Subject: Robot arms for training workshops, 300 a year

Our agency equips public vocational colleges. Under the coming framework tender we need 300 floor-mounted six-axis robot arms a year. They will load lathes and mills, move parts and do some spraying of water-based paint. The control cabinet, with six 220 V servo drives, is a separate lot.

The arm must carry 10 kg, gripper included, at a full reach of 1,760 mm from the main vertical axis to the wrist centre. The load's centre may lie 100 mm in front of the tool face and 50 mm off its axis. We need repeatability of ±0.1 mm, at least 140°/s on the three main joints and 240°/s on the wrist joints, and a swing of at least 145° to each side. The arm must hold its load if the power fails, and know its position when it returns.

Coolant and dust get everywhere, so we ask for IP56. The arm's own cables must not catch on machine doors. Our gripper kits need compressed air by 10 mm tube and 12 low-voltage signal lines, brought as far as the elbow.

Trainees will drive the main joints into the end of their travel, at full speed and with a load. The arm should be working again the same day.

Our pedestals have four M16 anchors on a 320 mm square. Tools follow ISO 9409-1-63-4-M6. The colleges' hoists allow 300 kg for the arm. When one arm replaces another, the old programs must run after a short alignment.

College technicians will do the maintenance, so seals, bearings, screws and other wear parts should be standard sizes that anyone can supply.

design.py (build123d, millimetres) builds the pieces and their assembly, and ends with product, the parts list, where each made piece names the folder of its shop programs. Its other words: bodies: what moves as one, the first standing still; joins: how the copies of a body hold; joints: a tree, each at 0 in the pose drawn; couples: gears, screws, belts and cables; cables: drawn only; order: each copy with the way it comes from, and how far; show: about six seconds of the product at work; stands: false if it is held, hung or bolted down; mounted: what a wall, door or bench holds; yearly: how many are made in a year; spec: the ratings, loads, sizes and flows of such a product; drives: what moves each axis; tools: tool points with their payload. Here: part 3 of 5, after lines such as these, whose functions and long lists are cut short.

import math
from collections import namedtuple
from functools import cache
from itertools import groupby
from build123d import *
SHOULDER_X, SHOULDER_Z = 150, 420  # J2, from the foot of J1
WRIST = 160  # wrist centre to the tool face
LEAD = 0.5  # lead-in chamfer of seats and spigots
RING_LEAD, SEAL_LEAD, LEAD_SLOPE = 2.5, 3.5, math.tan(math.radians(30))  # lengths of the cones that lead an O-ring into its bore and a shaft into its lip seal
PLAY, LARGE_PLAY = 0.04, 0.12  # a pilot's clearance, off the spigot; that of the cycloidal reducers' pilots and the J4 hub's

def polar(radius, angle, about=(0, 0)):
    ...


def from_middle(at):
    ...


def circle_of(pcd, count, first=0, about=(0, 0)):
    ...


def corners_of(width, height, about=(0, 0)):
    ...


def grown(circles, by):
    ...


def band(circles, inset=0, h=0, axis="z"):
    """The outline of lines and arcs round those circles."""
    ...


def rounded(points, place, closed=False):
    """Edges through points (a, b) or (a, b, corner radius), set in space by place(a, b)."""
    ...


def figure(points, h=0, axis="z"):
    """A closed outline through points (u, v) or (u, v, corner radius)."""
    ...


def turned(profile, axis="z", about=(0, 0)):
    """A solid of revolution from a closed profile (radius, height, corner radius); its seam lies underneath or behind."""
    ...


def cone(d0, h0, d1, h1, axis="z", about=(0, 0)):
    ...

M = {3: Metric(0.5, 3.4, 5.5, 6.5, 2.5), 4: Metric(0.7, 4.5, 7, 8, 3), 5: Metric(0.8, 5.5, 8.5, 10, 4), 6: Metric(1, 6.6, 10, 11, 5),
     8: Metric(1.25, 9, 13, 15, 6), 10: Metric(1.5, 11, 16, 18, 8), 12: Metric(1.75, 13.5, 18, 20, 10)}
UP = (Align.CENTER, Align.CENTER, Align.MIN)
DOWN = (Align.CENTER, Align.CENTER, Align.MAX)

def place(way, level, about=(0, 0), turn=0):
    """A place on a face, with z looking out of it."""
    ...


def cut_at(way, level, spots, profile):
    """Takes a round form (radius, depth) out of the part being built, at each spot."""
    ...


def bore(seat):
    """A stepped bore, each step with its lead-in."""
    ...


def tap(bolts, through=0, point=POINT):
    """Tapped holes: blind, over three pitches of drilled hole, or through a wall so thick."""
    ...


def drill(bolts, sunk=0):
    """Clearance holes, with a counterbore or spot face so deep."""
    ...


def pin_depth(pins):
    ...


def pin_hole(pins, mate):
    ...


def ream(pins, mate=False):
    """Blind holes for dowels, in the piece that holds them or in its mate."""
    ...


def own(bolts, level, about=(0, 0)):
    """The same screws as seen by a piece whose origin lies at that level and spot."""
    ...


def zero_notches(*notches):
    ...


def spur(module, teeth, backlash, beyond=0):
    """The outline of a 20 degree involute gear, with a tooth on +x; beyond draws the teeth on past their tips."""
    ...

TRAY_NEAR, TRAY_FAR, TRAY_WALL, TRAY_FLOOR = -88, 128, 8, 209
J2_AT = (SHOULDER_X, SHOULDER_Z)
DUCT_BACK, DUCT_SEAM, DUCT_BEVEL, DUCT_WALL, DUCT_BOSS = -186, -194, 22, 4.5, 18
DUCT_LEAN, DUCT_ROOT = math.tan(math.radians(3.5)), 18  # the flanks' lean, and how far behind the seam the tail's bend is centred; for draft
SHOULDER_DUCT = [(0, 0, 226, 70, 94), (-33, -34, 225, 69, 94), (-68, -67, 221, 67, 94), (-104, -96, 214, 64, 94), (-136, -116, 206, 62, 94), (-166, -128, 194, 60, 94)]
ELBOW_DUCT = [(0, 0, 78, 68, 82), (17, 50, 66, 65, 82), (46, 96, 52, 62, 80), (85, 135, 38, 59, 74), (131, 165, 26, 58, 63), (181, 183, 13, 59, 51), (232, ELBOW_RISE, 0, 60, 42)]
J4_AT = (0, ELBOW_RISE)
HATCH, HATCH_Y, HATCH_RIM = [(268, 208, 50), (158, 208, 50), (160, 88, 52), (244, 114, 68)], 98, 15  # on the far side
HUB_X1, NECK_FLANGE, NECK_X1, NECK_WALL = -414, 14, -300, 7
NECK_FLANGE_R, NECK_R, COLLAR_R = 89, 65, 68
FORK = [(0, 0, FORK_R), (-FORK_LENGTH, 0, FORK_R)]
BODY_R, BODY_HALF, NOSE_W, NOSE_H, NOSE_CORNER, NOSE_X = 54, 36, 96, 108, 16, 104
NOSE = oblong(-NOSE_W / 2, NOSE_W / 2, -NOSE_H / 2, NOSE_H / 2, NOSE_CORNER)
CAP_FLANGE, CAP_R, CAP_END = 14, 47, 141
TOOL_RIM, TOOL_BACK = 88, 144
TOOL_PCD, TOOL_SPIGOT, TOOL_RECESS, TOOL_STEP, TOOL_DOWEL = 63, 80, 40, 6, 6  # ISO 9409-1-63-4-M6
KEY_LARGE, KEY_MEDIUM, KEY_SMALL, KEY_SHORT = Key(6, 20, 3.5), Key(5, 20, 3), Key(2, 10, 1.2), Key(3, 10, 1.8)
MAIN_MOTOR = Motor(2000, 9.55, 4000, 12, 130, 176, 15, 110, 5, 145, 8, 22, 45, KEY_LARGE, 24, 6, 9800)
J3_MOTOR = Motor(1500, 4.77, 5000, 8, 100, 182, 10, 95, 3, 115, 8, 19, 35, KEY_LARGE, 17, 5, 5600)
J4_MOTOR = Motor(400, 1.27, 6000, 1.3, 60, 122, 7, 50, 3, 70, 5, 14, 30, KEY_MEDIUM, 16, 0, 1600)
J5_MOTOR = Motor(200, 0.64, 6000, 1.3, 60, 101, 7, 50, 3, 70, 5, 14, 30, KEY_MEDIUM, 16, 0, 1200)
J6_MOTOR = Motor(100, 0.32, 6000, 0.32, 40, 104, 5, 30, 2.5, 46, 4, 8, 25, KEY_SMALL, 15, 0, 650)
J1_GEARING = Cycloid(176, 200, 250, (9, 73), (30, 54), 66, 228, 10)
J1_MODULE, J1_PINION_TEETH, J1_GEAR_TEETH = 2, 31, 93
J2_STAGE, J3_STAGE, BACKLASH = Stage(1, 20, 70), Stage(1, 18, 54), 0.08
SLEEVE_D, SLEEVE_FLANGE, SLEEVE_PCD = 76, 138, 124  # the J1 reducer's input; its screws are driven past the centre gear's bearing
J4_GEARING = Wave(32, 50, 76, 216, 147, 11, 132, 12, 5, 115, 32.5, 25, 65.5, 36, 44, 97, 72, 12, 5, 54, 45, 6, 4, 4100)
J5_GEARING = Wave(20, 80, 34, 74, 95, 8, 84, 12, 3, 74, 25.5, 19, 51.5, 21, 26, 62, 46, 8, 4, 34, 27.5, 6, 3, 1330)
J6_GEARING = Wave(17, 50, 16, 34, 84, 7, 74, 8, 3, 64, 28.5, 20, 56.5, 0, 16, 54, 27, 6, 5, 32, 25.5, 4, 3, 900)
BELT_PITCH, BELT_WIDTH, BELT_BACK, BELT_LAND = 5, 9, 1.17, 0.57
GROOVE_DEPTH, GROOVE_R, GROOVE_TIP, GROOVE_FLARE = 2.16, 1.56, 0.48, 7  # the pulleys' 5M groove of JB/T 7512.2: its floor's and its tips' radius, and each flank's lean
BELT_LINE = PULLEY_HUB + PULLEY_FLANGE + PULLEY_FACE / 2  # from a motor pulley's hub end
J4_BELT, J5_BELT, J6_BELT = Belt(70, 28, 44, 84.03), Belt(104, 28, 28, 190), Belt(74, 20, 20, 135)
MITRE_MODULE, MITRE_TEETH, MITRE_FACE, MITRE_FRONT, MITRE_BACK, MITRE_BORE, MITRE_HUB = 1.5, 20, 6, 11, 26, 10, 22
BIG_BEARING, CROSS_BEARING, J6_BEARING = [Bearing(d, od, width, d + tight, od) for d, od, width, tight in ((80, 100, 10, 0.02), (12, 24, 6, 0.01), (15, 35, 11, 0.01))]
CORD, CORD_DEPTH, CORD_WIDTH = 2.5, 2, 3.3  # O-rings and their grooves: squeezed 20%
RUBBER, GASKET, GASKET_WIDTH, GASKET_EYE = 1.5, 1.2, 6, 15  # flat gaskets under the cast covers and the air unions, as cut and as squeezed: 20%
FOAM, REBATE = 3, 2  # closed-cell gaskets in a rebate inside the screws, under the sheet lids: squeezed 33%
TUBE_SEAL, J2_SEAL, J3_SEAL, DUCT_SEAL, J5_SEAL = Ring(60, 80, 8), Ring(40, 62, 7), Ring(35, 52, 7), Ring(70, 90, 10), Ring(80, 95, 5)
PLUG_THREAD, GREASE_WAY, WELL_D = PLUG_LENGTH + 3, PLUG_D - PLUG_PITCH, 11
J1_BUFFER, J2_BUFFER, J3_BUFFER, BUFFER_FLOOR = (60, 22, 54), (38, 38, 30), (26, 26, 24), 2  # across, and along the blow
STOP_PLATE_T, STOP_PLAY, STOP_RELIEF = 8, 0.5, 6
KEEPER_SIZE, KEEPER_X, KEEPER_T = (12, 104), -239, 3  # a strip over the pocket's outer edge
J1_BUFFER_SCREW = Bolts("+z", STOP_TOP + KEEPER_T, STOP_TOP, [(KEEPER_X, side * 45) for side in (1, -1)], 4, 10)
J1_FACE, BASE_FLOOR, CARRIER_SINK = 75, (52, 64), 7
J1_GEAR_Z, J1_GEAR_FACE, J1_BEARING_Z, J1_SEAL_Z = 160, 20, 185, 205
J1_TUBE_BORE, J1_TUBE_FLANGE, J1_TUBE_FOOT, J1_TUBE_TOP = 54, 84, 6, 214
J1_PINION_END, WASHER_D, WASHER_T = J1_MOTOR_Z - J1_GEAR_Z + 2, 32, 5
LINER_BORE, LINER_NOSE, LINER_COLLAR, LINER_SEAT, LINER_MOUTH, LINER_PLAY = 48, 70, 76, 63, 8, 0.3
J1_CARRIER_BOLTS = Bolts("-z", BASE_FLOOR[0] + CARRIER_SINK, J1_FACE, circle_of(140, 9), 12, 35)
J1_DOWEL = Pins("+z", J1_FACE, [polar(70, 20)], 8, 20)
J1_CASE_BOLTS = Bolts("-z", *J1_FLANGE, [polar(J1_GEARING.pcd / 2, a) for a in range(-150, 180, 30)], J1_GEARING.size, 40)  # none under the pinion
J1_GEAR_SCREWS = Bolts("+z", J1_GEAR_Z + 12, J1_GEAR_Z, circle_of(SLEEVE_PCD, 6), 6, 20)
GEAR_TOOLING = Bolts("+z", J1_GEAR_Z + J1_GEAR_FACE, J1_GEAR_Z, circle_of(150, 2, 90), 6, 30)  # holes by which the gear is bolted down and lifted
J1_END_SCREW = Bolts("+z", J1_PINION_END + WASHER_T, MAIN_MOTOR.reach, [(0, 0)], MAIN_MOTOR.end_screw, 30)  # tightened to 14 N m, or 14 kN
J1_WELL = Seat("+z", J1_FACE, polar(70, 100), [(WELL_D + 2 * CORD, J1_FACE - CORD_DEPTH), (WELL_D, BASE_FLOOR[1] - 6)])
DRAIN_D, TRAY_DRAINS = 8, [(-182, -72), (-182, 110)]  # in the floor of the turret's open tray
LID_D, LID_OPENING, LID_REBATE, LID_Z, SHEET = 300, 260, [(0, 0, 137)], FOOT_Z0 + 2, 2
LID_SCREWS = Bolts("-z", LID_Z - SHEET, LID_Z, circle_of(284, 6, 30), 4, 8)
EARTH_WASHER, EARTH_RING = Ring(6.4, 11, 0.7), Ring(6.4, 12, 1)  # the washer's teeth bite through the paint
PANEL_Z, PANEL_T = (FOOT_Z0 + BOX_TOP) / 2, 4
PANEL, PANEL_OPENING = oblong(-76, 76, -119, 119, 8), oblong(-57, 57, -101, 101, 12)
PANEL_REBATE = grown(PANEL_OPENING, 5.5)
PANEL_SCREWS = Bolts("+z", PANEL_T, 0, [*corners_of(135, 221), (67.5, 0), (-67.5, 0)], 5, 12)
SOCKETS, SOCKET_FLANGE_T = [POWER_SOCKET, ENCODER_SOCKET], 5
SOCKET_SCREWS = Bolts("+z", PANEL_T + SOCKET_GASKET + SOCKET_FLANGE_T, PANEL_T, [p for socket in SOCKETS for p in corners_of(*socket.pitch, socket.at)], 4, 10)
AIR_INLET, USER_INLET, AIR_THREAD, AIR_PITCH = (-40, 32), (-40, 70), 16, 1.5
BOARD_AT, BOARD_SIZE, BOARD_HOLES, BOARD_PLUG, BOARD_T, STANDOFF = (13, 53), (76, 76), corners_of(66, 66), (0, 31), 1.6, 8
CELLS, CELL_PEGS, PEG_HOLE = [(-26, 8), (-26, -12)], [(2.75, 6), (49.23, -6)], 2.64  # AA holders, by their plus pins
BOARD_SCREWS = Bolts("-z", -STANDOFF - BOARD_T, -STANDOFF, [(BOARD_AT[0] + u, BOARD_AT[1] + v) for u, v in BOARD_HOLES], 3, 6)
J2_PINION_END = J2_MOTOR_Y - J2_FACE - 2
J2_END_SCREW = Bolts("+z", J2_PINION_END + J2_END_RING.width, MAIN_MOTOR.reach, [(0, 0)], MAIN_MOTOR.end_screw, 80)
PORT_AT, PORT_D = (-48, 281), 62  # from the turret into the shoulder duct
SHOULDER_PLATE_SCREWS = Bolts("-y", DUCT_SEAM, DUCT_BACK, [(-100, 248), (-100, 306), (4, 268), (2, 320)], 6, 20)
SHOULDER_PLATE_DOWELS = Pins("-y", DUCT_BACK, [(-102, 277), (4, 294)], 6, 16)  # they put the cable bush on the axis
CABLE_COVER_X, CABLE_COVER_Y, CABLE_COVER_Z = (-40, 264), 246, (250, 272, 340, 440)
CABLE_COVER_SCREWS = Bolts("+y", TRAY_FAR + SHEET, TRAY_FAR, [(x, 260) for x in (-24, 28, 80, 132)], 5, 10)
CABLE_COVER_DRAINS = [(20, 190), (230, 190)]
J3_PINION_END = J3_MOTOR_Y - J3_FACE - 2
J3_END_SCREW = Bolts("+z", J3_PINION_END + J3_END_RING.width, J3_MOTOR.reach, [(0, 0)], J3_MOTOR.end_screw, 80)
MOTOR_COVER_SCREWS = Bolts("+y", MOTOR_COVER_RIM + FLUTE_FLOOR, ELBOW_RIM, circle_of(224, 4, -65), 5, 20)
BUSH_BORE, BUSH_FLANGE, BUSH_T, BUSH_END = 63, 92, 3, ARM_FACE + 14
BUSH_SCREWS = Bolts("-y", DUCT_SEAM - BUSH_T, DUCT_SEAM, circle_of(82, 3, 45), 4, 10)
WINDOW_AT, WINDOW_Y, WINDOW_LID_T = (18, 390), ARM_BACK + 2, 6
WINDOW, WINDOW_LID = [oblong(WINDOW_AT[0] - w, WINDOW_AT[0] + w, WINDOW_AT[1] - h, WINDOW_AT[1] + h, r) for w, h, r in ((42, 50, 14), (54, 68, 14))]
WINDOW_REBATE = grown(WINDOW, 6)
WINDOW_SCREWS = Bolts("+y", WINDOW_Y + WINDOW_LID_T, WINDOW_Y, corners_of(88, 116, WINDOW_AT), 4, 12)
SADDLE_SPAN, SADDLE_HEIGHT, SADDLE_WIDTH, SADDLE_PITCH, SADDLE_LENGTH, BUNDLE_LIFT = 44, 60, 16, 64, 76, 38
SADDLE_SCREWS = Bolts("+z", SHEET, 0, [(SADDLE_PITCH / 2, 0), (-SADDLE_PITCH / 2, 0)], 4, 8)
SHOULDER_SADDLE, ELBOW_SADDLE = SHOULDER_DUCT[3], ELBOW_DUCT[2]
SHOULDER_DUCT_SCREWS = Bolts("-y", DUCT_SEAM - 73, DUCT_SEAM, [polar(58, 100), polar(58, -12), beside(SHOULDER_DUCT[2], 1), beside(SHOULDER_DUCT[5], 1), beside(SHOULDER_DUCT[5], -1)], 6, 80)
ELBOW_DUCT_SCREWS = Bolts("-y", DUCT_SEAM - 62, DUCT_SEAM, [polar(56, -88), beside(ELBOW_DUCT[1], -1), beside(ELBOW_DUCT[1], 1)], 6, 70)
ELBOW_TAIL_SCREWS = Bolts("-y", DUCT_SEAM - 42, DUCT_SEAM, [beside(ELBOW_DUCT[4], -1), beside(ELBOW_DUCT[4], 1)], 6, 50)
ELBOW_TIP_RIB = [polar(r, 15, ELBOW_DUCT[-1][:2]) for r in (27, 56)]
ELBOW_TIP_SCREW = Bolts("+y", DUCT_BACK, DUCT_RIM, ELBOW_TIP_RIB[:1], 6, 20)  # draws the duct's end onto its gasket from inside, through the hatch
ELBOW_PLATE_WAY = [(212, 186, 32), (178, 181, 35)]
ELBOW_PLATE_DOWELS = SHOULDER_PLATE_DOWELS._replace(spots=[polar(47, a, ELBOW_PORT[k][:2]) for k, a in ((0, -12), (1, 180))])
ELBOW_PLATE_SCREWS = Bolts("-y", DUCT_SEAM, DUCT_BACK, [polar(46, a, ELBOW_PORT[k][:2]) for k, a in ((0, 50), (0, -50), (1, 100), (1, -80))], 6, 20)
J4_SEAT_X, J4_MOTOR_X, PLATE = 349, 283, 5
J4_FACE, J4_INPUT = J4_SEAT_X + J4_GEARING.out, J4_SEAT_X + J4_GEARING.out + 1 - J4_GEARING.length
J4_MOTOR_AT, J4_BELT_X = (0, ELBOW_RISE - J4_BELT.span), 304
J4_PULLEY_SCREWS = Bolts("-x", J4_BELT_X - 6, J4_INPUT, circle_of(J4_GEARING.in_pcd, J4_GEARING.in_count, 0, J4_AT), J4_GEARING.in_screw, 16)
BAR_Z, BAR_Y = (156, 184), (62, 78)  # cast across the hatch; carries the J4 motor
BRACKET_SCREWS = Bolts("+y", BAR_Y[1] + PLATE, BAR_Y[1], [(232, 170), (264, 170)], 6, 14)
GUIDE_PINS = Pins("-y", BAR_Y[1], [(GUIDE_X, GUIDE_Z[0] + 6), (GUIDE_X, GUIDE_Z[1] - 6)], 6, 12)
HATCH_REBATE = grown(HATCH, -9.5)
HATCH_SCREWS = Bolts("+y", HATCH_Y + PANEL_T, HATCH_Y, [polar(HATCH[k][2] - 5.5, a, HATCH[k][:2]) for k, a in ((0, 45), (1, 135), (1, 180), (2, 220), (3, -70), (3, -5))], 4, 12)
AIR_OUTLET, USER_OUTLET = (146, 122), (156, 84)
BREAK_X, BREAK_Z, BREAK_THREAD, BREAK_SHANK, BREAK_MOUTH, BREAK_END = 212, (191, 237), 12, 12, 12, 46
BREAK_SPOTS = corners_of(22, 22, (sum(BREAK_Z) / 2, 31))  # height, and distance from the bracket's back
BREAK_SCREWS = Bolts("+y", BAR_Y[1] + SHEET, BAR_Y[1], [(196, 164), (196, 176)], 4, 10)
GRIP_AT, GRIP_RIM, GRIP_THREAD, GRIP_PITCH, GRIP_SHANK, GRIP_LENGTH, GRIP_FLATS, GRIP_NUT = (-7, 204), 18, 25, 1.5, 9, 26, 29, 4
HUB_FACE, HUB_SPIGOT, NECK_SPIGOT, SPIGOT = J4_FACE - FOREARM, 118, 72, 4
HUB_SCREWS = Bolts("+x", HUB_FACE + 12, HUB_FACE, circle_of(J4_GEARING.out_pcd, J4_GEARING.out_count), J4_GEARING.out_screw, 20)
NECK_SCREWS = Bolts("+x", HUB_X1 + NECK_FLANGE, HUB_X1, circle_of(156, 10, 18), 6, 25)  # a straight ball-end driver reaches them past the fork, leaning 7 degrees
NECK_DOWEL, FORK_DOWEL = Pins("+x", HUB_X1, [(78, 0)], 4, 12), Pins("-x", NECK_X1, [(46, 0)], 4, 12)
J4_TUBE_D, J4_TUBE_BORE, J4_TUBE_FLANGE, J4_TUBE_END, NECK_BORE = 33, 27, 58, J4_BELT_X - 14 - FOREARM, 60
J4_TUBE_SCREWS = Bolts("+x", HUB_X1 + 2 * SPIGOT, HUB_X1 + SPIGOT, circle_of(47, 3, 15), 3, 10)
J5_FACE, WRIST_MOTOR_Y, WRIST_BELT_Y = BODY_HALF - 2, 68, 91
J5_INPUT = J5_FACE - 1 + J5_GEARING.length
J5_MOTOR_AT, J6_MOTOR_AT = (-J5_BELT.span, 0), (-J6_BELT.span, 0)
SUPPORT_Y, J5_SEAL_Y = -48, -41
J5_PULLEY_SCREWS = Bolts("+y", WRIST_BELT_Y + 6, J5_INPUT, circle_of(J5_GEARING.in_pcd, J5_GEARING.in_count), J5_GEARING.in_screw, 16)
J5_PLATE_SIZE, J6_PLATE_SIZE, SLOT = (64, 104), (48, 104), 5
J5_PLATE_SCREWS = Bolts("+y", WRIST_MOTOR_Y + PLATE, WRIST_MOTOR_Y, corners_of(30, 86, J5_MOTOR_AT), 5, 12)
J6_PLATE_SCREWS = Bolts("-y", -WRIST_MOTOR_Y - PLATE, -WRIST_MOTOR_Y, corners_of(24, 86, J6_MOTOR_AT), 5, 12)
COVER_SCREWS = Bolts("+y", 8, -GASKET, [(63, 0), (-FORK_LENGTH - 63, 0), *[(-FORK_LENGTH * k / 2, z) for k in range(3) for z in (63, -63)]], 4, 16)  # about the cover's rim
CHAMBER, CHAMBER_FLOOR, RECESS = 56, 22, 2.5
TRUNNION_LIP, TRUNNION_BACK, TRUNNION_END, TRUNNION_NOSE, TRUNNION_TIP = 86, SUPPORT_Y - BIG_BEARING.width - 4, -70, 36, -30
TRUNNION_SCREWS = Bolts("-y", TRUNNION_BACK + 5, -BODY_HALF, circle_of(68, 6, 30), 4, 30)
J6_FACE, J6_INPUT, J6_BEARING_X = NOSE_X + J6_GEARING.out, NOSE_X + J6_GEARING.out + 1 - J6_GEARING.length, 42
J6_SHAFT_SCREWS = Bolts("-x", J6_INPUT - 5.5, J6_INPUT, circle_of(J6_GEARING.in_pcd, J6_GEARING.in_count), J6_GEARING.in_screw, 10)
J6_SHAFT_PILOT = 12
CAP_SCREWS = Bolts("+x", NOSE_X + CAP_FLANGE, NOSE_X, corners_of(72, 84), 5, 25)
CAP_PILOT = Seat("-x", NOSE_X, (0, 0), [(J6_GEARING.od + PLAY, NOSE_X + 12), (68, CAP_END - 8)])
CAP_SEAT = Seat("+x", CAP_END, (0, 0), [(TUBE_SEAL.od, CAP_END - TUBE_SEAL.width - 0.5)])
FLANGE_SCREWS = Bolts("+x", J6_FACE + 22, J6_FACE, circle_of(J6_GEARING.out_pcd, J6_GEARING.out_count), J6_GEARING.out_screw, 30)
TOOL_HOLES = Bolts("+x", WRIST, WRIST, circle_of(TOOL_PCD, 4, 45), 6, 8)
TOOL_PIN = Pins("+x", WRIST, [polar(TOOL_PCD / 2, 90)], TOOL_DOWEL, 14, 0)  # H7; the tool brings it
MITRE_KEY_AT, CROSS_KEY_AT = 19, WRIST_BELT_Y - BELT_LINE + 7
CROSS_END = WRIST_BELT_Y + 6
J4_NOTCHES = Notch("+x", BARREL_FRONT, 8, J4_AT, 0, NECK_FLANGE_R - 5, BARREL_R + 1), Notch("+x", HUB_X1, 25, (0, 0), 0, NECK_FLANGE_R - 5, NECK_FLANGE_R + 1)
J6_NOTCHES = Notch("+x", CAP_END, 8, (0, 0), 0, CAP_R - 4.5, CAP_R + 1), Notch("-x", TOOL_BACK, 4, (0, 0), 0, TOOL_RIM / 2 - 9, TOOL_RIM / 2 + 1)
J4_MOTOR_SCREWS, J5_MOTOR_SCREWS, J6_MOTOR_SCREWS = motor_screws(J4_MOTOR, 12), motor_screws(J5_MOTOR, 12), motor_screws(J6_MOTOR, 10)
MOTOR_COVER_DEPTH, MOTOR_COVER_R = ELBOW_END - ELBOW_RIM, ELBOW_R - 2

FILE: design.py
# ---------------------------------------------------------------- turned pieces
# outer and inner are (diameter, level up to which it runs); grooves and reliefs are (diameter, from, to), outside and inside
# cones: the levels of the outer edges that a lip seal is pushed over
Round = namedtuple("Round", "axis start outer inner grooves reliefs cones", defaults=((), (), ()))


def tip_circle(module, teeth):
    return module * (teeth + 2)


def pulley_d(teeth):
    return round(teeth * BELT_PITCH / math.pi - 2 * BELT_LAND, 2)


J1_TUBE = Round("z", J1_FACE - J1_TUBE_FOOT, [(J1_TUBE_FLANGE - 0.5, J1_FACE - 0.2), (TUBE_SEAL.d, J1_TUBE_TOP)], [(J1_TUBE_BORE, J1_TUBE_TOP)], cones=[J1_TUBE_TOP])  # centred by the carrier, which bears on the base and shuts its flange in
LINER_TOP = J1_TUBE_TOP + 2
J1_LINER = Round("z", BASE_FLOOR[0], [(LINER_NOSE - LINER_PLAY, LINER_SEAT), (LINER_COLLAR - LINER_PLAY, J1_TUBE.start - 0.1), (J1_TUBE_BORE - LINER_PLAY, LINER_TOP)], [(LINER_BORE, LINER_TOP)])  # its collar is shut in under the tube
GEAR_TOP = J1_BEARING_Z + BIG_BEARING.width
CENTRE_GEAR = Round("z", J1_GEAR_Z, [(tip_circle(J1_MODULE, J1_GEAR_TEETH), J1_GEAR_Z + J1_GEAR_FACE), (86, J1_BEARING_Z), (BIG_BEARING.journal, GEAR_TOP)], [(SLEEVE_D, J1_GEAR_Z + 5), (J1_GEARING.bore, GEAR_TOP)])
J1_PINION = Round("z", MAIN_MOTOR.spigot + 1, [(40, J1_PINION_END - J1_GEAR_FACE - 4), (tip_circle(J1_MODULE, J1_PINION_TEETH), J1_PINION_END)], [(MAIN_MOTOR.shaft, J1_PINION_END)])
# Its washer's spigot fills the bore to 0.5 short of the shaft, so that the screw bears on 13.5 mm of steel: 180 MPa, of a yield of 750
PINION_WASHER = Round("z", MAIN_MOTOR.reach + 0.5, [(MAIN_MOTOR.shaft - 0.1, J1_PINION_END), (WASHER_D, J1_END_SCREW.head)], [(M[J1_END_SCREW.size].clear, J1_END_SCREW.head)])
PINION_FACE, RUN_OUT = 14, 14


def input_pinion(motor, seal, stage, screw, end):
    """In the motor's frame: a sleeve for the seal, a shank through the reducer, and teeth behind a run-out for the hob."""
    root = stage.module * (stage.pinion - 3.6)
    return Round("z", motor.spigot + 2, [(seal.d, motor.reach + 10), (tip_circle(stage.module, stage.pinion), end)], [(motor.shaft, motor.reach), (M[screw.size].clear, end)],
                 [(root, end - PINION_FACE - RUN_OUT, end - PINION_FACE)], [(motor.shaft + 6.5, motor.reach - 6, motor.reach)], [motor.reach + 10])


J2_PINION = input_pinion(MAIN_MOTOR, J2_SEAL, J2_STAGE, J2_END_SCREW, J2_PINION_END)
J3_PINION = input_pinion(J3_MOTOR, J3_SEAL, J3_STAGE, J3_END_SCREW, J3_PINION_END)
CABLE_BUSH = Round("y", DUCT_SEAM - BUSH_T, [(BUSH_FLANGE, DUCT_SEAM), (DUCT_SEAL.d, BUSH_END)], [(BUSH_BORE, BUSH_END)], cones=[BUSH_END])
J4_HUB = Round("x", HUB_FACE - RECESS, [(2 * NECK_FLANGE_R, HUB_X1), (HUB_SPIGOT - LARGE_PLAY, HUB_X1 + SPIGOT)], [(J4_GEARING.out_d, HUB_FACE), (48, HUB_FACE + 2), (J4_TUBE_D, HUB_X1 + SPIGOT)])
J4_TUBE = Round("x", J4_TUBE_END, [(J4_TUBE_D - 0.1, HUB_X1 + SPIGOT), (J4_TUBE_FLANGE, J4_TUBE_SCREWS.head)], [(J4_TUBE_BORE, J4_TUBE_SCREWS.head)])
TEETH_FACE = 12
J4_PULLEY = Round("x", J4_PULLEY_SCREWS.head, [(pulley_d(J4_BELT.large), J4_PULLEY_SCREWS.head + TEETH_FACE), (62, J4_INPUT + SPIGOT)], [(J4_GEARING.bore, J4_INPUT), (J4_GEARING.in_d, J4_INPUT + SPIGOT)])
J5_PULLEY = Round("y", J5_INPUT - SPIGOT, [(38.5, J5_PULLEY_SCREWS.head - TEETH_FACE), (pulley_d(J5_BELT.large), J5_PULLEY_SCREWS.head)], [(J5_GEARING.in_d, J5_INPUT), (J5_GEARING.bore, J5_PULLEY_SCREWS.head)])
TRUNNION_PLAY = 0.3  # its bearing centres it on the J5 reducer; then its screws are tightened
TRUNNION = Round("y", TRUNNION_END, [(TRUNNION_NOSE, TRUNNION_BACK), (TRUNNION_LIP, SUPPORT_Y - BIG_BEARING.width), (BIG_BEARING.journal, -BODY_HALF), (CHAMBER - TRUNNION_PLAY, TRUNNION_TIP)],
                 [(CROSS_BEARING.seat, TRUNNION_END + CROSS_BEARING.width), (20.5, TRUNNION_TIP - CROSS_BEARING.width), (CROSS_BEARING.seat, TRUNNION_TIP)], cones=[-BODY_HALF])
PULLEY_Y = WRIST_BELT_Y - BELT_LINE  # hub ends of the wrist's bought pulleys
CROSS_SHAFT = Round("y", -CROSS_END, [(J6_MOTOR.shaft, -PULLEY_Y), (CROSS_BEARING.journal, TRUNNION_TIP), (15.5, -MITRE_BACK), (MITRE_BORE, -MITRE_FRONT - 1)], [])
SHAFT_SPACER = Round("y", -PULLEY_Y, [(15.5, TRUNNION_END)], [(CROSS_BEARING.d + 0.1, TRUNNION_END)])
J6_SHAFT = Round("x", MITRE_FRONT + 1, [(MITRE_BORE, MITRE_BACK), (13, J6_BEARING_X), (J6_BEARING.journal, J6_BEARING_X + J6_BEARING.width), (19, J6_SHAFT_SCREWS.head), (J6_GEARING.in_d, J6_INPUT), (J6_SHAFT_PILOT - PLAY, J6_INPUT + 3)], [])
TOOL_FLANGE = Round("x", J6_FACE - RECESS, [(TUBE_SEAL.d, TOOL_BACK), (TOOL_RIM, WRIST - TOOL_STEP), (TOOL_SPIGOT, WRIST)], [(J6_GEARING.out_d, J6_FACE), (0, WRIST - TOOL_STEP), (TOOL_RECESS, WRIST)], cones=[J6_FACE - RECESS])


def contour(piece, inside):
    """The outer or inner contour as (radius, level) from start to end, with a lead-in at each edge that stands out."""
    steps, way = (piece.inner, 1) if inside else (piece.outer, -1)
    out, level = [], piece.start
    for k, (d, end) in enumerate(steps):
        before, after = [not 0 <= j < len(steps) or (steps[j][0] - d) * way > 0 for j in (k - 1, k + 1)]
        lead = LEAD * (d > 8 or not inside)
        first, last = [(SEAL_LEAD * LEAD_SLOPE, SEAL_LEAD) if edge in piece.cones and not inside else (lead, lead) for edge in (level, end)]
        out += [(d / 2 + way * first[0], level), (d / 2, level + first[1])] if before and lead else [(d / 2, level)]
        out += [(d / 2, end - last[1]), (d / 2 + way * last[0], end)] if after and lead else [(d / 2, end)]
        level = end
    return [p for k, p in enumerate(out) if not k or math.dist(p, out[k - 1]) > 1e-6]


def blank(piece):
    """A turned piece before its holes, keyways and teeth."""
    with BuildPart() as part:
        add(turned([(0, piece.start), *contour(piece, False), (0, piece.outer[-1][1])], piece.axis))
        for hollow, run in groupby(contour(piece, True), lambda p: p[0] > 0):
            if hollow and (points := list(run)):
                add(turned([(0, points[0][1]), *points, (0, points[-1][1])], piece.axis), mode=Mode.SUBTRACT)
        for d, a, b in piece.grooves:
            add(turned([(d / 2, a), (d, a), (d, b), (d / 2, b)], piece.axis), mode=Mode.SUBTRACT)
        for d, a, b in piece.reliefs:
            add(cone(d, a, d, b, piece.axis), mode=Mode.SUBTRACT)
    return part.part


def teeth(module, count, z0, z1):
    """Takes the gaps between a gear's teeth out of its blank."""
    gaps = Face(Wire.make_circle(module * (count / 2 + 2)), [spur(module, count, BACKLASH, 0.5).outer_wire()])
    add(Solid.extrude(gaps.moved(Pos(0, 0, z0)), (0, 0, z1 - z0)), mode=Mode.SUBTRACT)


def keyway_top(d, key):
    return d / 2 + key.width - key.seat + 0.3


def keyway(d, key, z0, z1):
    """In a hub, along z, toward +x."""
    add(Solid.make_box(keyway_top(d, key), key.width, z1 - z0, Plane((0, -key.width / 2, z0))), mode=Mode.SUBTRACT)


def key_place(d, key, at):
    """Where a key lies in a shaft along z: its underside, toward +x."""
    return Plane((d / 2 - key.seat, 0, at), (0, 0, 1), (1, 0, 0)).location


def key_seat(d, key, at, shaft=Location()):
    ends = [(s * (key.length - key.width) / 2, 0, key.width / 2) for s in (1, -1)]
    add(Solid.extrude(Face(band(ends)), (0, 0, key.width)).moved(shaft * key_place(d, key, at)), mode=Mode.SUBTRACT)


def groove_arcs(count):
    """The middles of the floor's round and of the upper tip's, for a groove that opens toward +x."""
    rim, flare = pulley_d(count) / 2, math.radians(GROOVE_FLARE)
    floor = (rim - GROOVE_DEPTH + GROOVE_R, 0)
    across = GROOVE_R + GROOVE_TIP - floor[0] * math.sin(flare)
    return floor, polar(rim - GROOVE_TIP, GROOVE_FLARE + math.degrees(math.asin(across / (rim - GROOVE_TIP))))


def belt_grooves(count, length, at):
    """HTD 5M grooves round a pulley, from the place at along its z."""
    floor, tip = groove_arcs(count)
    crest, side = from_middle(tip), 90 + GROOVE_FLARE
    upper = [polar(GROOVE_R, side, floor), *[polar(GROOVE_TIP, a, tip) for a in (side - 180, (side - 180 + crest) / 2, crest)], polar(GROOVE_TIP + 1, crest, tip)]
    lower = [(x, -y) for x, y in upper]
    with BuildSketch(mode=Mode.PRIVATE) as gap:
        with BuildLine():
            ThreePointArc(upper[0], polar(GROOVE_R, 180, floor), lower[0])
            for points in (upper, lower):
                Line(*points[:2])
                ThreePointArc(*points[1:4])
            Polyline(*upper[3:], *lower[:2:-1])
        make_face()
    groove = Solid.extrude(gap.face(), (0, 0, length))
    add([groove.moved(at * Rot(0, 0, 360 * k / count)) for k in range(count)], mode=Mode.SUBTRACT)


def make_j1_cable_tube():
    return blank(J1_TUBE)


def make_j1_liner():
    """With a bell mouth where the harness bends away."""
    r, z = LINER_BORE / 2, J1_LINER.start
    with BuildPart() as liner:
        add(blank(J1_LINER))
        add(turned([(0, z - 1), (r + LINER_MOUTH + 1, z - 1), (r + LINER_MOUTH + 1, z), (r, z, LINER_MOUTH), (r, z + LINER_MOUTH + 1), (0, z + LINER_MOUTH + 1)]), mode=Mode.SUBTRACT)
    return liner.part


def make_centre_gear():
    with BuildPart() as gear:
        add(blank(CENTRE_GEAR))
        drill(J1_GEAR_SCREWS, J1_GEAR_FACE)
        drill(GEAR_TOOLING)
        teeth(J1_MODULE, J1_GEAR_TEETH, J1_GEAR_Z, J1_GEAR_Z + J1_GEAR_FACE)
    return gear.part


def make_j1_pinion():
    with BuildPart() as pinion:
        add(blank(J1_PINION))
        keyway(MAIN_MOTOR.shaft, MAIN_MOTOR.key, J1_PINION.start, J1_PINION_END)
        teeth(J1_MODULE, J1_PINION_TEETH, J1_PINION.outer[0][1], J1_PINION_END)
    return pinion.part


def make_pinion_washer():
    return blank(PINION_WASHER)


def long_pinion(piece, motor, stage):
    end = piece.outer[-1][1]
    with BuildPart() as pinion:
        add(blank(piece))
        keyway(motor.shaft, motor.key, piece.start, motor.reach - 5)
        teeth(stage.module, stage.pinion, end - PINION_FACE, end)
    return pinion.part


def make_j2_pinion():
    return long_pinion(J2_PINION, MAIN_MOTOR, J2_STAGE)


def make_j3_pinion():
    return long_pinion(J3_PINION, J3_MOTOR, J3_STAGE)


def make_cable_bush():
    with BuildPart() as bush:
        add(blank(CABLE_BUSH))
        drill(BUSH_SCREWS)
    return bush.part


def make_j4_hub():
    with BuildPart() as hub:
        add(blank(J4_HUB))
        drill(HUB_SCREWS, 15)
        tap(NECK_SCREWS)
        ream(NECK_DOWEL)
        tap(J4_TUBE_SCREWS)
        zero_notches(J4_NOTCHES[1])
    return hub.part


def make_j4_cable_tube():
    with BuildPart() as tube:
        add(blank(J4_TUBE))
        drill(J4_TUBE_SCREWS)
    return tube.part


def make_j4_pulley():
    with BuildPart() as pulley:
        add(blank(J4_PULLEY))
        drill(own(J4_PULLEY_SCREWS, 0, J4_AT))
        belt_grooves(J4_BELT.large, TEETH_FACE, place("+x", J4_PULLEY.start))
    return pulley.part


def make_j5_pulley():
    with BuildPart() as pulley:
        add(blank(J5_PULLEY))
        drill(J5_PULLEY_SCREWS)
        belt_grooves(J5_BELT.large, TEETH_FACE, place("-y", J5_PULLEY_SCREWS.head))
    return pulley.part


def make_trunnion():
    with BuildPart() as trunnion:
        add(blank(TRUNNION))
        drill(TRUNNION_SCREWS, 6)
    return trunnion.part


def make_cross_shaft():
    with BuildPart() as shaft:
        add(blank(CROSS_SHAFT))
        key_seat(J6_MOTOR.shaft, KEY_SMALL, CROSS_KEY_AT, place("-y", 0))
        key_seat(MITRE_BORE, KEY_SHORT, MITRE_KEY_AT, place("-y", 0))
    return shaft.part


def make_shaft_spacer():
    return blank(SHAFT_SPACER)


def make_j6_shaft():
    with BuildPart() as shaft:
        add(blank(J6_SHAFT))
        drill(J6_SHAFT_SCREWS)
        key_seat(MITRE_BORE, KEY_SHORT, MITRE_KEY_AT, place("+x", 0))
    return shaft.part


def make_tool_flange():
    with BuildPart() as flange:
        add(blank(TOOL_FLANGE))
        drill(FLANGE_SCREWS, 9)
        tap(TOOL_HOLES)
        ream(TOOL_PIN)
        zero_notches(J6_NOTCHES[1])
    return flange.part


def make_nose_cap():
    with BuildPart() as cap:
        extrude(Face(band(NOSE, 0, NOSE_X, "x")), CAP_FLANGE, (1, 0, 0))
        add(turned([(0, NOSE_X), (CAP_R, NOSE_X), (CAP_R, CAP_END - 1), (CAP_R - 1, CAP_END), (0, CAP_END)], "x"))
        bore(CAP_PILOT)
        bore(CAP_SEAT)
        drill(CAP_SCREWS)
        zero_notches(J6_NOTCHES[0])
    return cap.part


# ---------------------------------------------------------------- sheet pieces, each in its flat: z = 0 is the underside
# outline and cutouts are wires; holes, and the fitted ones that are reamed or bored, are (diameter, spots); tapped are (thread, spots)
Flat = namedtuple("Flat", "thickness outline cutouts holes tapped fitted", defaults=((), (), (), ()))


def clear(bolts, about=(0, 0)):
    return M[bolts.size].clear, own(bolts, 0, about).spots


def slots(bolts, about, heading):
    """For tensioning a belt."""
    return [band([(*polar(s * SLOT / 2, heading, at), M[bolts.size].clear / 2) for s in (1, -1)]) for at in own(bolts, 0, about).spots]


def saddle_holes(at, heading):
    return [polar(s * SADDLE_PITCH / 2, heading + 90, at) for s in (1, -1)]


def footprint(rows, tail):
    """The outline of a duct at its seam."""
    left, right = [[polar(row[3], row[2] + turn, row[:2]) for row in rows] for turn in (90, -90)]
    edges, last = [Edge.make_three_point_arc(left[0], polar(rows[0][3], rows[0][2] + 180), right[0])], rows[-1]
    for side in (left, right):
        edges += [Edge.make_line(*side[:2])] * (len(side) % 2 == 0) + [Edge.make_three_point_arc(*side[k:k + 3]) for k in range(1 - len(side) % 2, len(side) - 1, 2)]
    if tail == "round":
        return Wire(edges + [Edge.make_three_point_arc(left[-1], polar(last[3], last[2], last[:2]), right[-1])])
    reach, half, lean = math.sqrt(last[4] * (last[4] + 2 * DUCT_ROOT)), last[3], (last[4] - DUCT_BEVEL) * DUCT_LEAN
    corners = [(0, half), (reach - DUCT_BEVEL, half - lean, 12), (reach, half - DUCT_BEVEL, 10), (reach, DUCT_BEVEL - half, 10), (reach - DUCT_BEVEL, lean - half, 12), (0, -half)]
    return Wire(edges + rounded(corners, lambda a, b: Vector(*polar(b, last[2] + 90, polar(a, last[2], last[:2])))))


def foam_gasket(rebate, opening):
    return Flat(FOAM, band(rebate, 0.3), [band(opening)])


def rim_gasket(outline, opening, *screws, rib=()):
    """A narrow land, so that a cover's few screws can squeeze it, with an eye round each of them, or a tongue under the rib that it stands in."""
    eyes = [Face(band([(*p, GASKET_EYE / 2) for p in (rib if at in rib else [at])])) for bolts in screws for at in bolts.spots]
    return Flat(RUBBER, outline, [Face(opening).cut(*eyes).faces()[0].outer_wire()], [clear(bolts) for bolts in screws])


def duct_gasket(rows, tail, *screws, rib=()):
    return rim_gasket(footprint(rows, tail), footprint([(*row[:3], row[3] - GASKET_WIDTH, row[4] - GASKET_WIDTH) for row in rows], tail), *screws, rib=rib)


def plate_fits(pins, about=(0, 0)):
    """A duct plate's bore for the cable bush, and the dowel holes that put it on the axis."""
    return [(DUCT_SEAL.d + PLAY, [(0, 0)]), (pin_hole(pins, True), [(x - about[0], z - about[1]) for x, z in pins.spots])]


BOTTOM_LID = Flat(SHEET, band([(0, 0, LID_D / 2)]), [], [clear(LID_SCREWS)])
CONNECTOR_PANEL = Flat(PANEL_T, band(PANEL), [figure([(*p, 2) for p in corners_of(*socket.cutout, socket.at)]) for socket in SOCKETS],
                       [clear(PANEL_SCREWS), (AIR_THREAD + 0.5, [AIR_INLET, USER_INLET])], [(SOCKET_SCREWS.size, SOCKET_SCREWS.spots)])
STANDOFF_HOLE = 4.2
STOP_PLATE = Flat(STOP_PLATE_T, figure([(*p, 1) for p in corners_of(*J1_BUFFER[:2])]))
STOP_KEEPER = Flat(KEEPER_T, figure([(*p, 3) for p in corners_of(*KEEPER_SIZE)]), [], [clear(J1_BUFFER_SCREW, (KEEPER_X, 0))])

SHOULDER_PLATE = Flat(DUCT_BACK - DUCT_SEAM, footprint(SHOULDER_DUCT, "bend"), [], [(PORT_D, [(PORT_AT[0] - SHOULDER_X, PORT_AT[1] - SHOULDER_Z)]), clear(SHOULDER_PLATE_SCREWS, J2_AT)],
                      [(SHOULDER_DUCT_SCREWS.size, SHOULDER_DUCT_SCREWS.spots), (BUSH_SCREWS.size, BUSH_SCREWS.spots + saddle_holes(SHOULDER_SADDLE[:2], SHOULDER_SADDLE[2]))], plate_fits(SHOULDER_PLATE_DOWELS, J2_AT))
ELBOW_PLATE = Flat(DUCT_BACK - DUCT_SEAM, footprint(ELBOW_DUCT, "round"), [band(ELBOW_PLATE_WAY)], [clear(ELBOW_PLATE_SCREWS), clear(ELBOW_TIP_SCREW)],
                   [(ELBOW_DUCT_SCREWS.size, ELBOW_DUCT_SCREWS.spots + ELBOW_TAIL_SCREWS.spots), (BUSH_SCREWS.size, BUSH_SCREWS.spots + saddle_holes(ELBOW_SADDLE[:2], ELBOW_SADDLE[2]))], plate_fits(ELBOW_PLATE_DOWELS))
ARM_LID = Flat(WINDOW_LID_T, band(WINDOW_LID), [], [clear(WINDOW_SCREWS)], [(SADDLE_SCREWS.size, saddle_holes(WINDOW_AT, 90))])
HATCH_LID = Flat(PANEL_T, band(HATCH), [], [clear(HATCH_SCREWS), (AIR_THREAD + 0.5, [AIR_OUTLET, USER_OUTLET])])
LID_GASKET = foam_gasket(LID_REBATE, [(0, 0, LID_OPENING / 2)])
PANEL_GASKET = foam_gasket(PANEL_REBATE, PANEL_OPENING)
ARM_GASKET = foam_gasket(WINDOW_REBATE, WINDOW)
HATCH_GASKET = foam_gasket(HATCH_REBATE, grown(HATCH, -HATCH_RIM))
SHOULDER_GASKET = duct_gasket(SHOULDER_DUCT, "bend", SHOULDER_DUCT_SCREWS)
ELBOW_GASKET = duct_gasket(ELBOW_DUCT, "round", ELBOW_DUCT_SCREWS, ELBOW_TAIL_SCREWS, ELBOW_TIP_SCREW, rib=ELBOW_TIP_RIB)
DRUM_GASKET = rim_gasket(band([(0, 0, MOTOR_COVER_R)]), band([(0, 0, MOTOR_COVER_R)], GASKET_WIDTH), MOTOR_COVER_SCREWS)
SIDE_GASKET = rim_gasket(band(FORK), band(FORK, GASKET_WIDTH), COVER_SCREWS)


def motor_plate(motor, size, corner, bolts, about):
    return Flat(PLATE, figure([(*p, corner) for p in corners_of(*size)]), slots(bolts, about, 0), [(motor.pilot + 0.2, [(0, 0)])], [(motor.screw, circle_of(motor.pcd, 4, 45))])


J5_PLATE = motor_plate(J5_MOTOR, J5_PLATE_SIZE, 14, J5_PLATE_SCREWS, J5_MOTOR_AT)
J6_PLATE = motor_plate(J6_MOTOR, J6_PLATE_SIZE, 5, J6_PLATE_SCREWS, J6_MOTOR_AT)


def flat(piece):
    with BuildPart() as sheet:
        with BuildSketch():
            add(Face(piece.outline, list(piece.cutouts)))
            for d, spots in (*piece.holes, *piece.tapped, *piece.fitted):
                with Locations(*spots):
                    Circle(d / 2, mode=Mode.SUBTRACT)
        extrude(amount=piece.thickness, dir=(0, 0, 1))
    return sheet.part


def make_bottom_lid():
    return flat(BOTTOM_LID)


def make_lid_gasket():
    return flat(LID_GASKET)


def make_connector_panel():
    with BuildPart() as panel:
        add(flat(CONNECTOR_PANEL))
        with Locations(*BOARD_SCREWS.spots):
            Hole(STANDOFF_HOLE / 2)
    return panel.part


def make_panel_gasket():
    return flat(PANEL_GASKET)


def make_stop_plate():
    return flat(STOP_PLATE)


def make_stop_keeper():
    return flat(STOP_KEEPER)


def make_shoulder_plate():
    return flat(SHOULDER_PLATE)


def make_elbow_plate():
    return flat(ELBOW_PLATE)


def make_arm_lid():
    return flat(ARM_LID)


def make_hatch_lid():
    return flat(HATCH_LID)


def make_hatch_gasket():
    return flat(HATCH_GASKET)


def make_side_gasket():
    return flat(SIDE_GASKET)


def make_arm_gasket():
    return flat(ARM_GASKET)


def make_shoulder_gasket():
    return flat(SHOULDER_GASKET)


def make_elbow_gasket():
    return flat(ELBOW_GASKET)


def make_drum_gasket():
    return flat(DRUM_GASKET)


def make_j5_motor_plate():
    return flat(J5_PLATE)


def make_j6_motor_plate():
    return flat(J6_PLATE)


# The J4 bracket, in the motor's frame: x runs to the far side, y up; its foot folds back along the motor
BRACKET_BEND, BRACKET_FOOT_X = 5, BAR_Y[1]
BRACKET_FACE = [(BRACKET_FOOT_X - BRACKET_BEND, -12), (BRACKET_FOOT_X - BRACKET_BEND, 33), (-33, 33, 6), (-33, -31, 6), (29, -31, 6), (47, -12, 6)]
BRACKET_LEG = [(-12, BRACKET_BEND), (-12, 65, 6), (82, 65, 6), (82, 9, 4), (33, 9, 2), (33, BRACKET_BEND)]  # y, and distance behind the motor's face
BRACKET_SLOTS, BRACKET_PINS = [[(z - J4_MOTOR_AT[1], J4_MOTOR_X - x) for x, z in holder.spots] for holder in (BRACKET_SCREWS, GUIDE_PINS)]


def make_j4_bracket():
    (knee, low), (_, high) = BRACKET_FACE[:2]
    with BuildPart() as bracket:
        with BuildSketch():
            add(Face(figure(BRACKET_FACE)))
            Circle(J4_MOTOR.pilot / 2 + 0.1, mode=Mode.SUBTRACT)
            with Locations(*J4_MOTOR_SCREWS.spots):
                Circle(J4_MOTOR.screw / 2, mode=Mode.SUBTRACT)
        extrude(amount=PLATE, dir=(0, 0, 1))
        revolve(Face(figure([(low, 0), (high, 0), (high, PLATE), (low, PLATE)], knee, "x")), Axis((knee, 0, -BRACKET_BEND), (0, 1, 0)), 90)
        with BuildSketch(Plane.YZ.offset(BRACKET_FOOT_X)):
            add(Face(figure([(p[0], -p[1], *p[2:]) for p in BRACKET_LEG])))
            with Locations(*[(y, -back) for y, back in BRACKET_SLOTS]):
                SlotCenterToCenter(SLOT, M[BRACKET_SCREWS.size].clear, mode=Mode.SUBTRACT)
            with Locations(*[(y, -back) for y, back in BRACKET_PINS]):
                Circle(pin_hole(GUIDE_PINS, False) / 2, mode=Mode.SUBTRACT)
        extrude(amount=PLATE, dir=(1, 0, 0))
    return bracket.part


SADDLE_BEND = 2


def hat(under, over, width):
    """The section of a saddle, from the right half of its under and upper side."""
    flip = lambda points: [(-p[0], *p[1:]) for p in points[::-1]]
    return figure(under + flip(under) + flip(over) + over, -width / 2, "y")


def make_cable_saddle():
    tip, side, inner, outer = SADDLE_LENGTH / 2, SADDLE_SPAN / 2, SADDLE_BEND, SADDLE_BEND + SHEET
    under = [(tip, 0), (side, 0, outer), (side, SADDLE_HEIGHT, inner)]
    over = [(side + SHEET, SADDLE_HEIGHT + SHEET, outer), (side + SHEET, SHEET, inner), (tip, SHEET)]
    with BuildPart() as saddle:
        extrude(Face(hat(under, over, SADDLE_WIDTH)), SADDLE_WIDTH, (0, 1, 0))
        drill(SADDLE_SCREWS)
    return saddle.part


BREAK_KNEE, BREAK_HOLE = BREAK_X - SADDLE_BEND, BREAK_THREAD + 0.4
GRIP_SPOT, GRIP_HOLE = (GRIP_AT[1], BREAK_SCREWS.head - GRIP_AT[0]), GRIP_THREAD + 0.4
BREAK_LOW, BREAK_REACH = GRIP_SPOT[0] - GRIP_RIM, GRIP_SPOT[1] + GRIP_RIM
BREAK_LEG = [(BREAK_Z[0], 50, 10), (BREAK_LOW, 62, 10), (BREAK_LOW, BREAK_REACH, 12), (BREAK_LOW + 2 * GRIP_RIM, BREAK_REACH, 12), (BREAK_Z[1], 54, 10)]
BREAK_FOOT = [(BREAK_KNEE, BREAK_Z[1]), (186, BREAK_Z[1], 3), (186, 157, 3), (206, 157, 3), (206, BREAK_Z[0], 2), (BREAK_KNEE, BREAK_Z[0])]


def make_plug_bracket():
    """Its foot lies on z = 0, and the leg with the sockets and the gland is folded up."""
    (low, high), heel = BREAK_Z, SHEET + SADDLE_BEND
    with BuildPart() as bracket:
        add(flat(Flat(SHEET, figure(BREAK_FOOT), [], [clear(BREAK_SCREWS)])))
        revolve(Face(figure([(low, 0), (high, 0), (high, SHEET), (low, SHEET)], BREAK_KNEE, "x")), Axis((BREAK_KNEE, 0, heel), (0, -1, 0)), 90)
        with BuildSketch(Plane.YZ.offset(BREAK_X)):
            add(Face(figure([(low, heel), (high, heel), *BREAK_LEG[::-1]])))
            with Locations(*BREAK_SPOTS):
                Circle(BREAK_HOLE / 2, mode=Mode.SUBTRACT)
            with Locations(GRIP_SPOT):
                Circle(GRIP_HOLE / 2, mode=Mode.SUBTRACT)
        extrude(amount=SHEET, dir=(1, 0, 0))
    return bracket.part


def make_cable_cover():
    """Bent from one sheet, with an end plate welded in at each side."""
    (x0, x1), out, (edge, floor, low, high) = CABLE_COVER_X, CABLE_COVER_Y, CABLE_COVER_Z
    inner, outer = SADDLE_BEND, SADDLE_BEND + SHEET
    section = [(TRAY_FAR, edge), (TRAY_FAR, floor + SHEET, outer), (out - SHEET, floor + SHEET, inner), (out - SHEET, high),
               (out, high), (out, floor, outer), (TRAY_FAR + SHEET, floor, inner), (TRAY_FAR + SHEET, edge)]
    end = [(TRAY_FAR + outer, floor + 1), (out - 1, floor + 1, inner + 1), (out - 1, high), (TRAY_FAR + outer, high)]
    with BuildPart() as cover:
        extrude(Face(figure(section, x0, "x")), x1 - x0, (1, 0, 0))
        for x in (x0, x1 - SHEET):
            extrude(Face(figure(end, x, "x")), SHEET, (1, 0, 0))
        add(Solid.extrude(Face(figure([(x0 - 1, low), (90, low, 12), (150, high + 1), (x0 - 1, high + 1)], TRAY_FAR, "y")), (0, out - TRAY_FAR + 1, 0)), mode=Mode.SUBTRACT)
        drill(CABLE_COVER_SCREWS)
        cut_at("+z", floor + SHEET, CABLE_COVER_DRAINS, [(DRAIN_D / 2, -1), (DRAIN_D / 2, SHEET + 1)])
    return cover.part


def make_battery_board():
    with BuildPart() as board:
        with BuildSketch():
            Rectangle(*BOARD_SIZE)
            with Locations(*BOARD_HOLES):
                Circle(1.6, mode=Mode.SUBTRACT)
            with Locations(*CELLS), Locations(*CELL_PEGS):
                Circle(PEG_HOLE / 2, mode=Mode.SUBTRACT)
        extrude(amount=BOARD_T)
    return board.part


# ---------------------------------------------------------------- bought pieces
@cache
def cap_screw(size, length):
    """ISO 4762."""
    head, key = M[size].head / 2, M[size].key
    with BuildPart() as screw:
        add(turned([(0, -length), (0.4 * size, -length), (size / 2, 0.1 * size - length), (size / 2, 0), (head, 0), (head, 0.9 * size), (head - 0.1 * size, size), (0, size)]))
        with BuildSketch(Plane.XY.offset(size)):
            RegularPolygon(key / 2, 6, major_radius=False)
        extrude(amount=-0.55 * size, mode=Mode.SUBTRACT)
    return screw.part


def hexagon(across, z0, z1):
    return Solid.extrude(Face(figure(circle_of(across / math.cos(math.pi / 6), 6), z0)), (0, 0, z1 - z0))


def nut(size, across, height):
    with BuildPart() as part:
        add(hexagon(across, 0, height))
        Hole(size / 2)
    return part.part


@cache
def set_screw(size, length):
    """ISO 4026."""
    with BuildPart() as screw:
        add(turned([(0, -length), (0.33 * size, -length), (size / 2, 0.17 * size - length), (size / 2, 0), (0, 0)]))
        add(hexagon(size / 2, -length / 2, 0), mode=Mode.SUBTRACT)
    return screw.part


def parallel_key(key):
    with BuildPart() as part:
        with BuildSketch():
            SlotOverall(key.length, key.width)
        extrude(amount=key.width)
    return part.part


DOWEL_LEAD = {4: 0.63, 6: 1.2, 8: 1.6}


def dowel(pins):
    """ISO 8734; its lead stands on z = 0."""
    r, lead = pins.d / 2, DOWEL_LEAD[pins.d]
    return turned([(0, 0), (r - lead * math.tan(math.radians(15)), 0), (r, lead), (r, pins.length, 0.08 * pins.d), (0, pins.length)])


def flat_ring(ring, play=0.2):
    with BuildPart() as part:
        Cylinder(ring.od / 2, ring.width, align=UP)
        Hole((ring.d + play) / 2)
    return part.part


TERMINAL_BARREL, TERMINAL_END = 5.6, 18.4


def make_earth_terminal():
    """The wire leaves along +x."""
    with BuildPart() as terminal:
        add(flat_ring(EARTH_RING, 0))
        with Locations((TERMINAL_END / 2, 0)):
            Box(TERMINAL_END / 2, 0.85 * TERMINAL_BARREL, EARTH_RING.width, align=UP)
        with BuildSketch(Plane.YZ.offset(TERMINAL_END)):
            with Locations((0, TERMINAL_BARREL / 2)):
                Circle(TERMINAL_BARREL / 2)
                Circle(TERMINAL_BARREL / 2 - 0.9, mode=Mode.SUBTRACT)
        extrude(amount=-6.2)
    return terminal.part


def o_ring(bore_d):
    return Solid.make_torus((bore_d + CORD) / 2, CORD / 2)


def lip_seal(seal):
    """The air side lies on z = 0."""
    r, h, w = seal.d / 2, (seal.od - seal.d) / 2, seal.width
    case = [(0.93, 0), (1, 0.1), (1, 0.9), (0.93, 1), (0.76, 1), (0.72, 0.28)]
    lip = [(0.3, 0.28), (0.3, 0.95), (0.23, 0.95), (0, 0.72), (0.2, 0.28), (0.22, 0)]
    return turned([(r + a * h, b * w) for a, b in case] + [(r + a * w, b * w) for a, b in lip])


def inner_ring(bearing):
    r, top, w = bearing.d / 2, bearing.d / 2 + 0.16 * (bearing.od - bearing.d), bearing.width
    return turned([(r, 0.3), (r + 0.3, 0), (top, 0), (top, w), (r + 0.3, w), (r, w - 0.3)])


def outer_ring(bearing):
    """With its balls and seals."""
    r, span, w = bearing.od / 2, bearing.od - bearing.d, bearing.width
    lip, seal = r - 0.13 * span, bearing.d / 2 + 0.16 * span + 0.05
    return turned([(lip, 0), (r - 0.3, 0), (r, 0.3), (r, w - 0.3), (r - 0.3, w), (lip, w), (lip, w - 0.5), (seal, w - 0.5), (seal, 0.5), (lip, 0.5)])


def plugs_of(motor):
    """The power and the encoder plug: middle, and size along x, y and z."""
    f, length = motor.frame, motor.length
    if f > 100:
        return ((f / 2 + 18, 25, -0.64 * length), (44, 42, 44)), ((0.35 * f + 13, 0, -0.9 * length), (28, 24, 24))
    return ((f / 2 + 4, 0, -0.5 * length), (14, 0.36 * f, 22)), ((0.35 * f + 5, 0, -0.9 * length), (14, 0.3 * f, 16))


@cache
def motor_case(motor):
    """Flange, ribbed stator, brake and encoder cap, with both plugs on; the flange's face lies on z = 0."""
    f, length, size = motor.frame, motor.length, M[motor.screw]
    corners = circle_of(motor.pcd, 4, 45)
    with BuildPart() as case:
        with BuildSketch():
            RectangleRounded(f, f, 0.08 * f)
            with Locations(*corners):
                Circle(size.clear / 2, mode=Mode.SUBTRACT)
        extrude(amount=-motor.flange)
        with BuildSketch(Plane.XY.offset(-motor.flange)):
            Rectangle(f - 1, f - 1)
            with Locations(*[(1.3 * x, 1.3 * y) for x, y in corners]):
                Circle(0.15 * motor.pcd + size.head / 2 + 1.5, mode=Mode.SUBTRACT)
            with PolarLocations(f / 2, 4):
                with Locations((0, 0.13 * f), (0, -0.13 * f)):
                    Rectangle(0.07 * f, 0.03 * f, mode=Mode.SUBTRACT)
        extrude(amount=motor.flange - 0.6 * length)
        Cylinder((motor.pcd - size.head - 3) / 2, 0.8 * length, align=DOWN)
        add(turned([(0, -length), (0.35 * f, -length, 0.04 * f), (0.35 * f, -1), (0, -1)]))
        add(turned([(0, 0), (motor.pilot / 2, 0), (motor.pilot / 2, motor.spigot - LEAD), (motor.pilot / 2 - LEAD, motor.spigot), (0, motor.spigot)]))
        for middle, sizes in plugs_of(motor):
            with Locations(middle):
                Box(*sizes)
        add(cone(motor.shaft + 6.2, -0.9 * length, motor.shaft + 6.2, motor.spigot), mode=Mode.SUBTRACT)
        add(cone(0.5 * f + 1, -0.56 * length, 0.5 * f + 1, -0.14 * length), mode=Mode.SUBTRACT)
    return case.part


END_THREAD = 22


@cache
def motor_shaft(motor):
    """With its rotor."""
    r, collar, rotor, length = motor.shaft / 2, motor.shaft / 2 + 3, motor.frame / 4, motor.length
    with BuildPart() as shaft:
        add(turned([(0, 0.2 - 0.9 * length), (collar, 0.2 - 0.9 * length), (collar, -0.55 * length), (rotor, -0.55 * length), (rotor, -0.15 * length), (collar, -0.15 * length),
                    (collar, motor.spigot + 1), (r, motor.spigot + 1), (r, motor.reach - LEAD), (r - LEAD, motor.reach), (0, motor.reach)]))
        key_seat(motor.shaft, motor.key, motor.key_at)
        if motor.end_screw:
            holes([(0, 0)], motor.end_screw, motor.reach, motor.reach - END_THREAD)
    return shaft.part


def holes(spots, d, z0, z1):
    add([cone(d, z0, d, z1, "z", at) for at in spots], mode=Mode.SUBTRACT)


def ring_groove(d, z):
    """For an O-ring in a pilot, as profile points going up."""
    rim, floor = (d - LARGE_PLAY) / 2, d / 2 - CORD_DEPTH
    return [(rim, z - CORD_WIDTH / 2), (floor, z - CORD_WIDTH / 2), (floor, z + CORD_WIDTH / 2), (rim, z + CORD_WIDTH / 2)]


def case_profile(unit):
    """The outside of a cycloidal reducer's case, going away from the carrier's face."""
    (z0, z1), (f0, f1), body, rim = unit.case, unit.flange, (unit.body - LARGE_PLAY) / 2, unit.od / 2
    return [(unit.carrier / 2 + PLAY, z0), (body, z0), (body, f0), (rim, f0), (rim, f1), (body, f1), *ring_groove(unit.body, f1 + 8), (body, z1 - 1), (body - 1, z1), (unit.carrier / 2 + PLAY, z1)]


J1_CARRIER_TOP, J1_THREAD, TUBE_RING_Z, CARRIER_RING_Z = 72, 24, 8, 4.5


def make_j1_reducer_case():
    with BuildPart() as case:
        add(turned(case_profile(J1_GEARING)))
        holes(J1_CASE_BOLTS.spots, M[J1_GEARING.size].clear, *J1_GEARING.flange)
    return case.part


def make_j1_reducer_carrier():
    r, tube, sleeve = (J1_GEARING.carrier - LARGE_PLAY) / 2, TUBE_SEAL.d / 2 + 0.05, SLEEVE_D / 2 + 0.1
    groove = [(tube, TUBE_RING_Z + CORD_WIDTH / 2), (tube + CORD_DEPTH, TUBE_RING_Z + CORD_WIDTH / 2), (tube + CORD_DEPTH, TUBE_RING_Z - CORD_WIDTH / 2), (tube, TUBE_RING_Z - CORD_WIDTH / 2)]
    with BuildPart() as carrier:
        add(turned([(tube + 1, 0), (r - 1, 0), (r, 1), (r, J1_CARRIER_TOP), (sleeve, J1_CARRIER_TOP), (sleeve, 39.8), (tube, 39.8), *groove, (tube, 1)]))
        holes(J1_CARRIER_BOLTS.spots, J1_CARRIER_BOLTS.size, 0, J1_THREAD)
        holes(J1_DOWEL.spots, J1_DOWEL.d + PLAY, 0, pin_depth(J1_DOWEL))
        holes([J1_WELL.about], GREASE_WAY, 0, J1_CARRIER_TOP)  # the way that grease takes past the cranks and discs
    return carrier.part


SLEEVE_Z = (J1_CARRIER_TOP + 3, J1_GEAR_Z - J1_FACE)


def make_j1_reducer_sleeve():
    bore_r, r, (z0, z1) = J1_GEARING.bore / 2, SLEEVE_D / 2, SLEEVE_Z
    with BuildPart() as sleeve:
        add(turned([(bore_r, 40), (r, 40), (r, z0), (SLEEVE_FLANGE / 2, z0), (SLEEVE_FLANGE / 2, z1), (r, z1), (r, z1 + 3.5), (r - LEAD, z1 + 4), (bore_r, z1 + 4)]))
        holes(J1_GEAR_SCREWS.spots, J1_GEAR_SCREWS.size, z0, z1)
    return sleeve.part


def crank_radius(stage):
    return stage.module * (stage.pinion + stage.planet) / 2


CRANK_D, CRANK_LENGTH, ECCENTRIC, DISC_Z = 18, 50, 0.69, (24, 44)  # the eccentrics' radius is a share of the cranks'


def pin_ring(stage, play):
    """The ring of pins on which the cycloid discs roll, as profile points going toward the carrier's face."""
    r = (1 + ECCENTRIC) * crank_radius(stage) + 1.3 - play
    return [(r, DISC_Z[1] + play), (r, DISC_Z[0] - play)]


def cycloid_case(unit, stage):
    """The carrier's face lies on z = 0 and looks up."""
    bore_r = unit.carrier / 2 + PLAY
    with BuildPart() as case:
        add(turned([(r, -z) for r, z in (*case_profile(unit), (bore_r, DISC_Z[1]), *pin_ring(stage, 0), (bore_r, DISC_Z[0]))]))
        holes(circle_of(unit.pcd, 12, 15), unit.size, -unit.flange[0], -unit.flange[1])
    return case.part
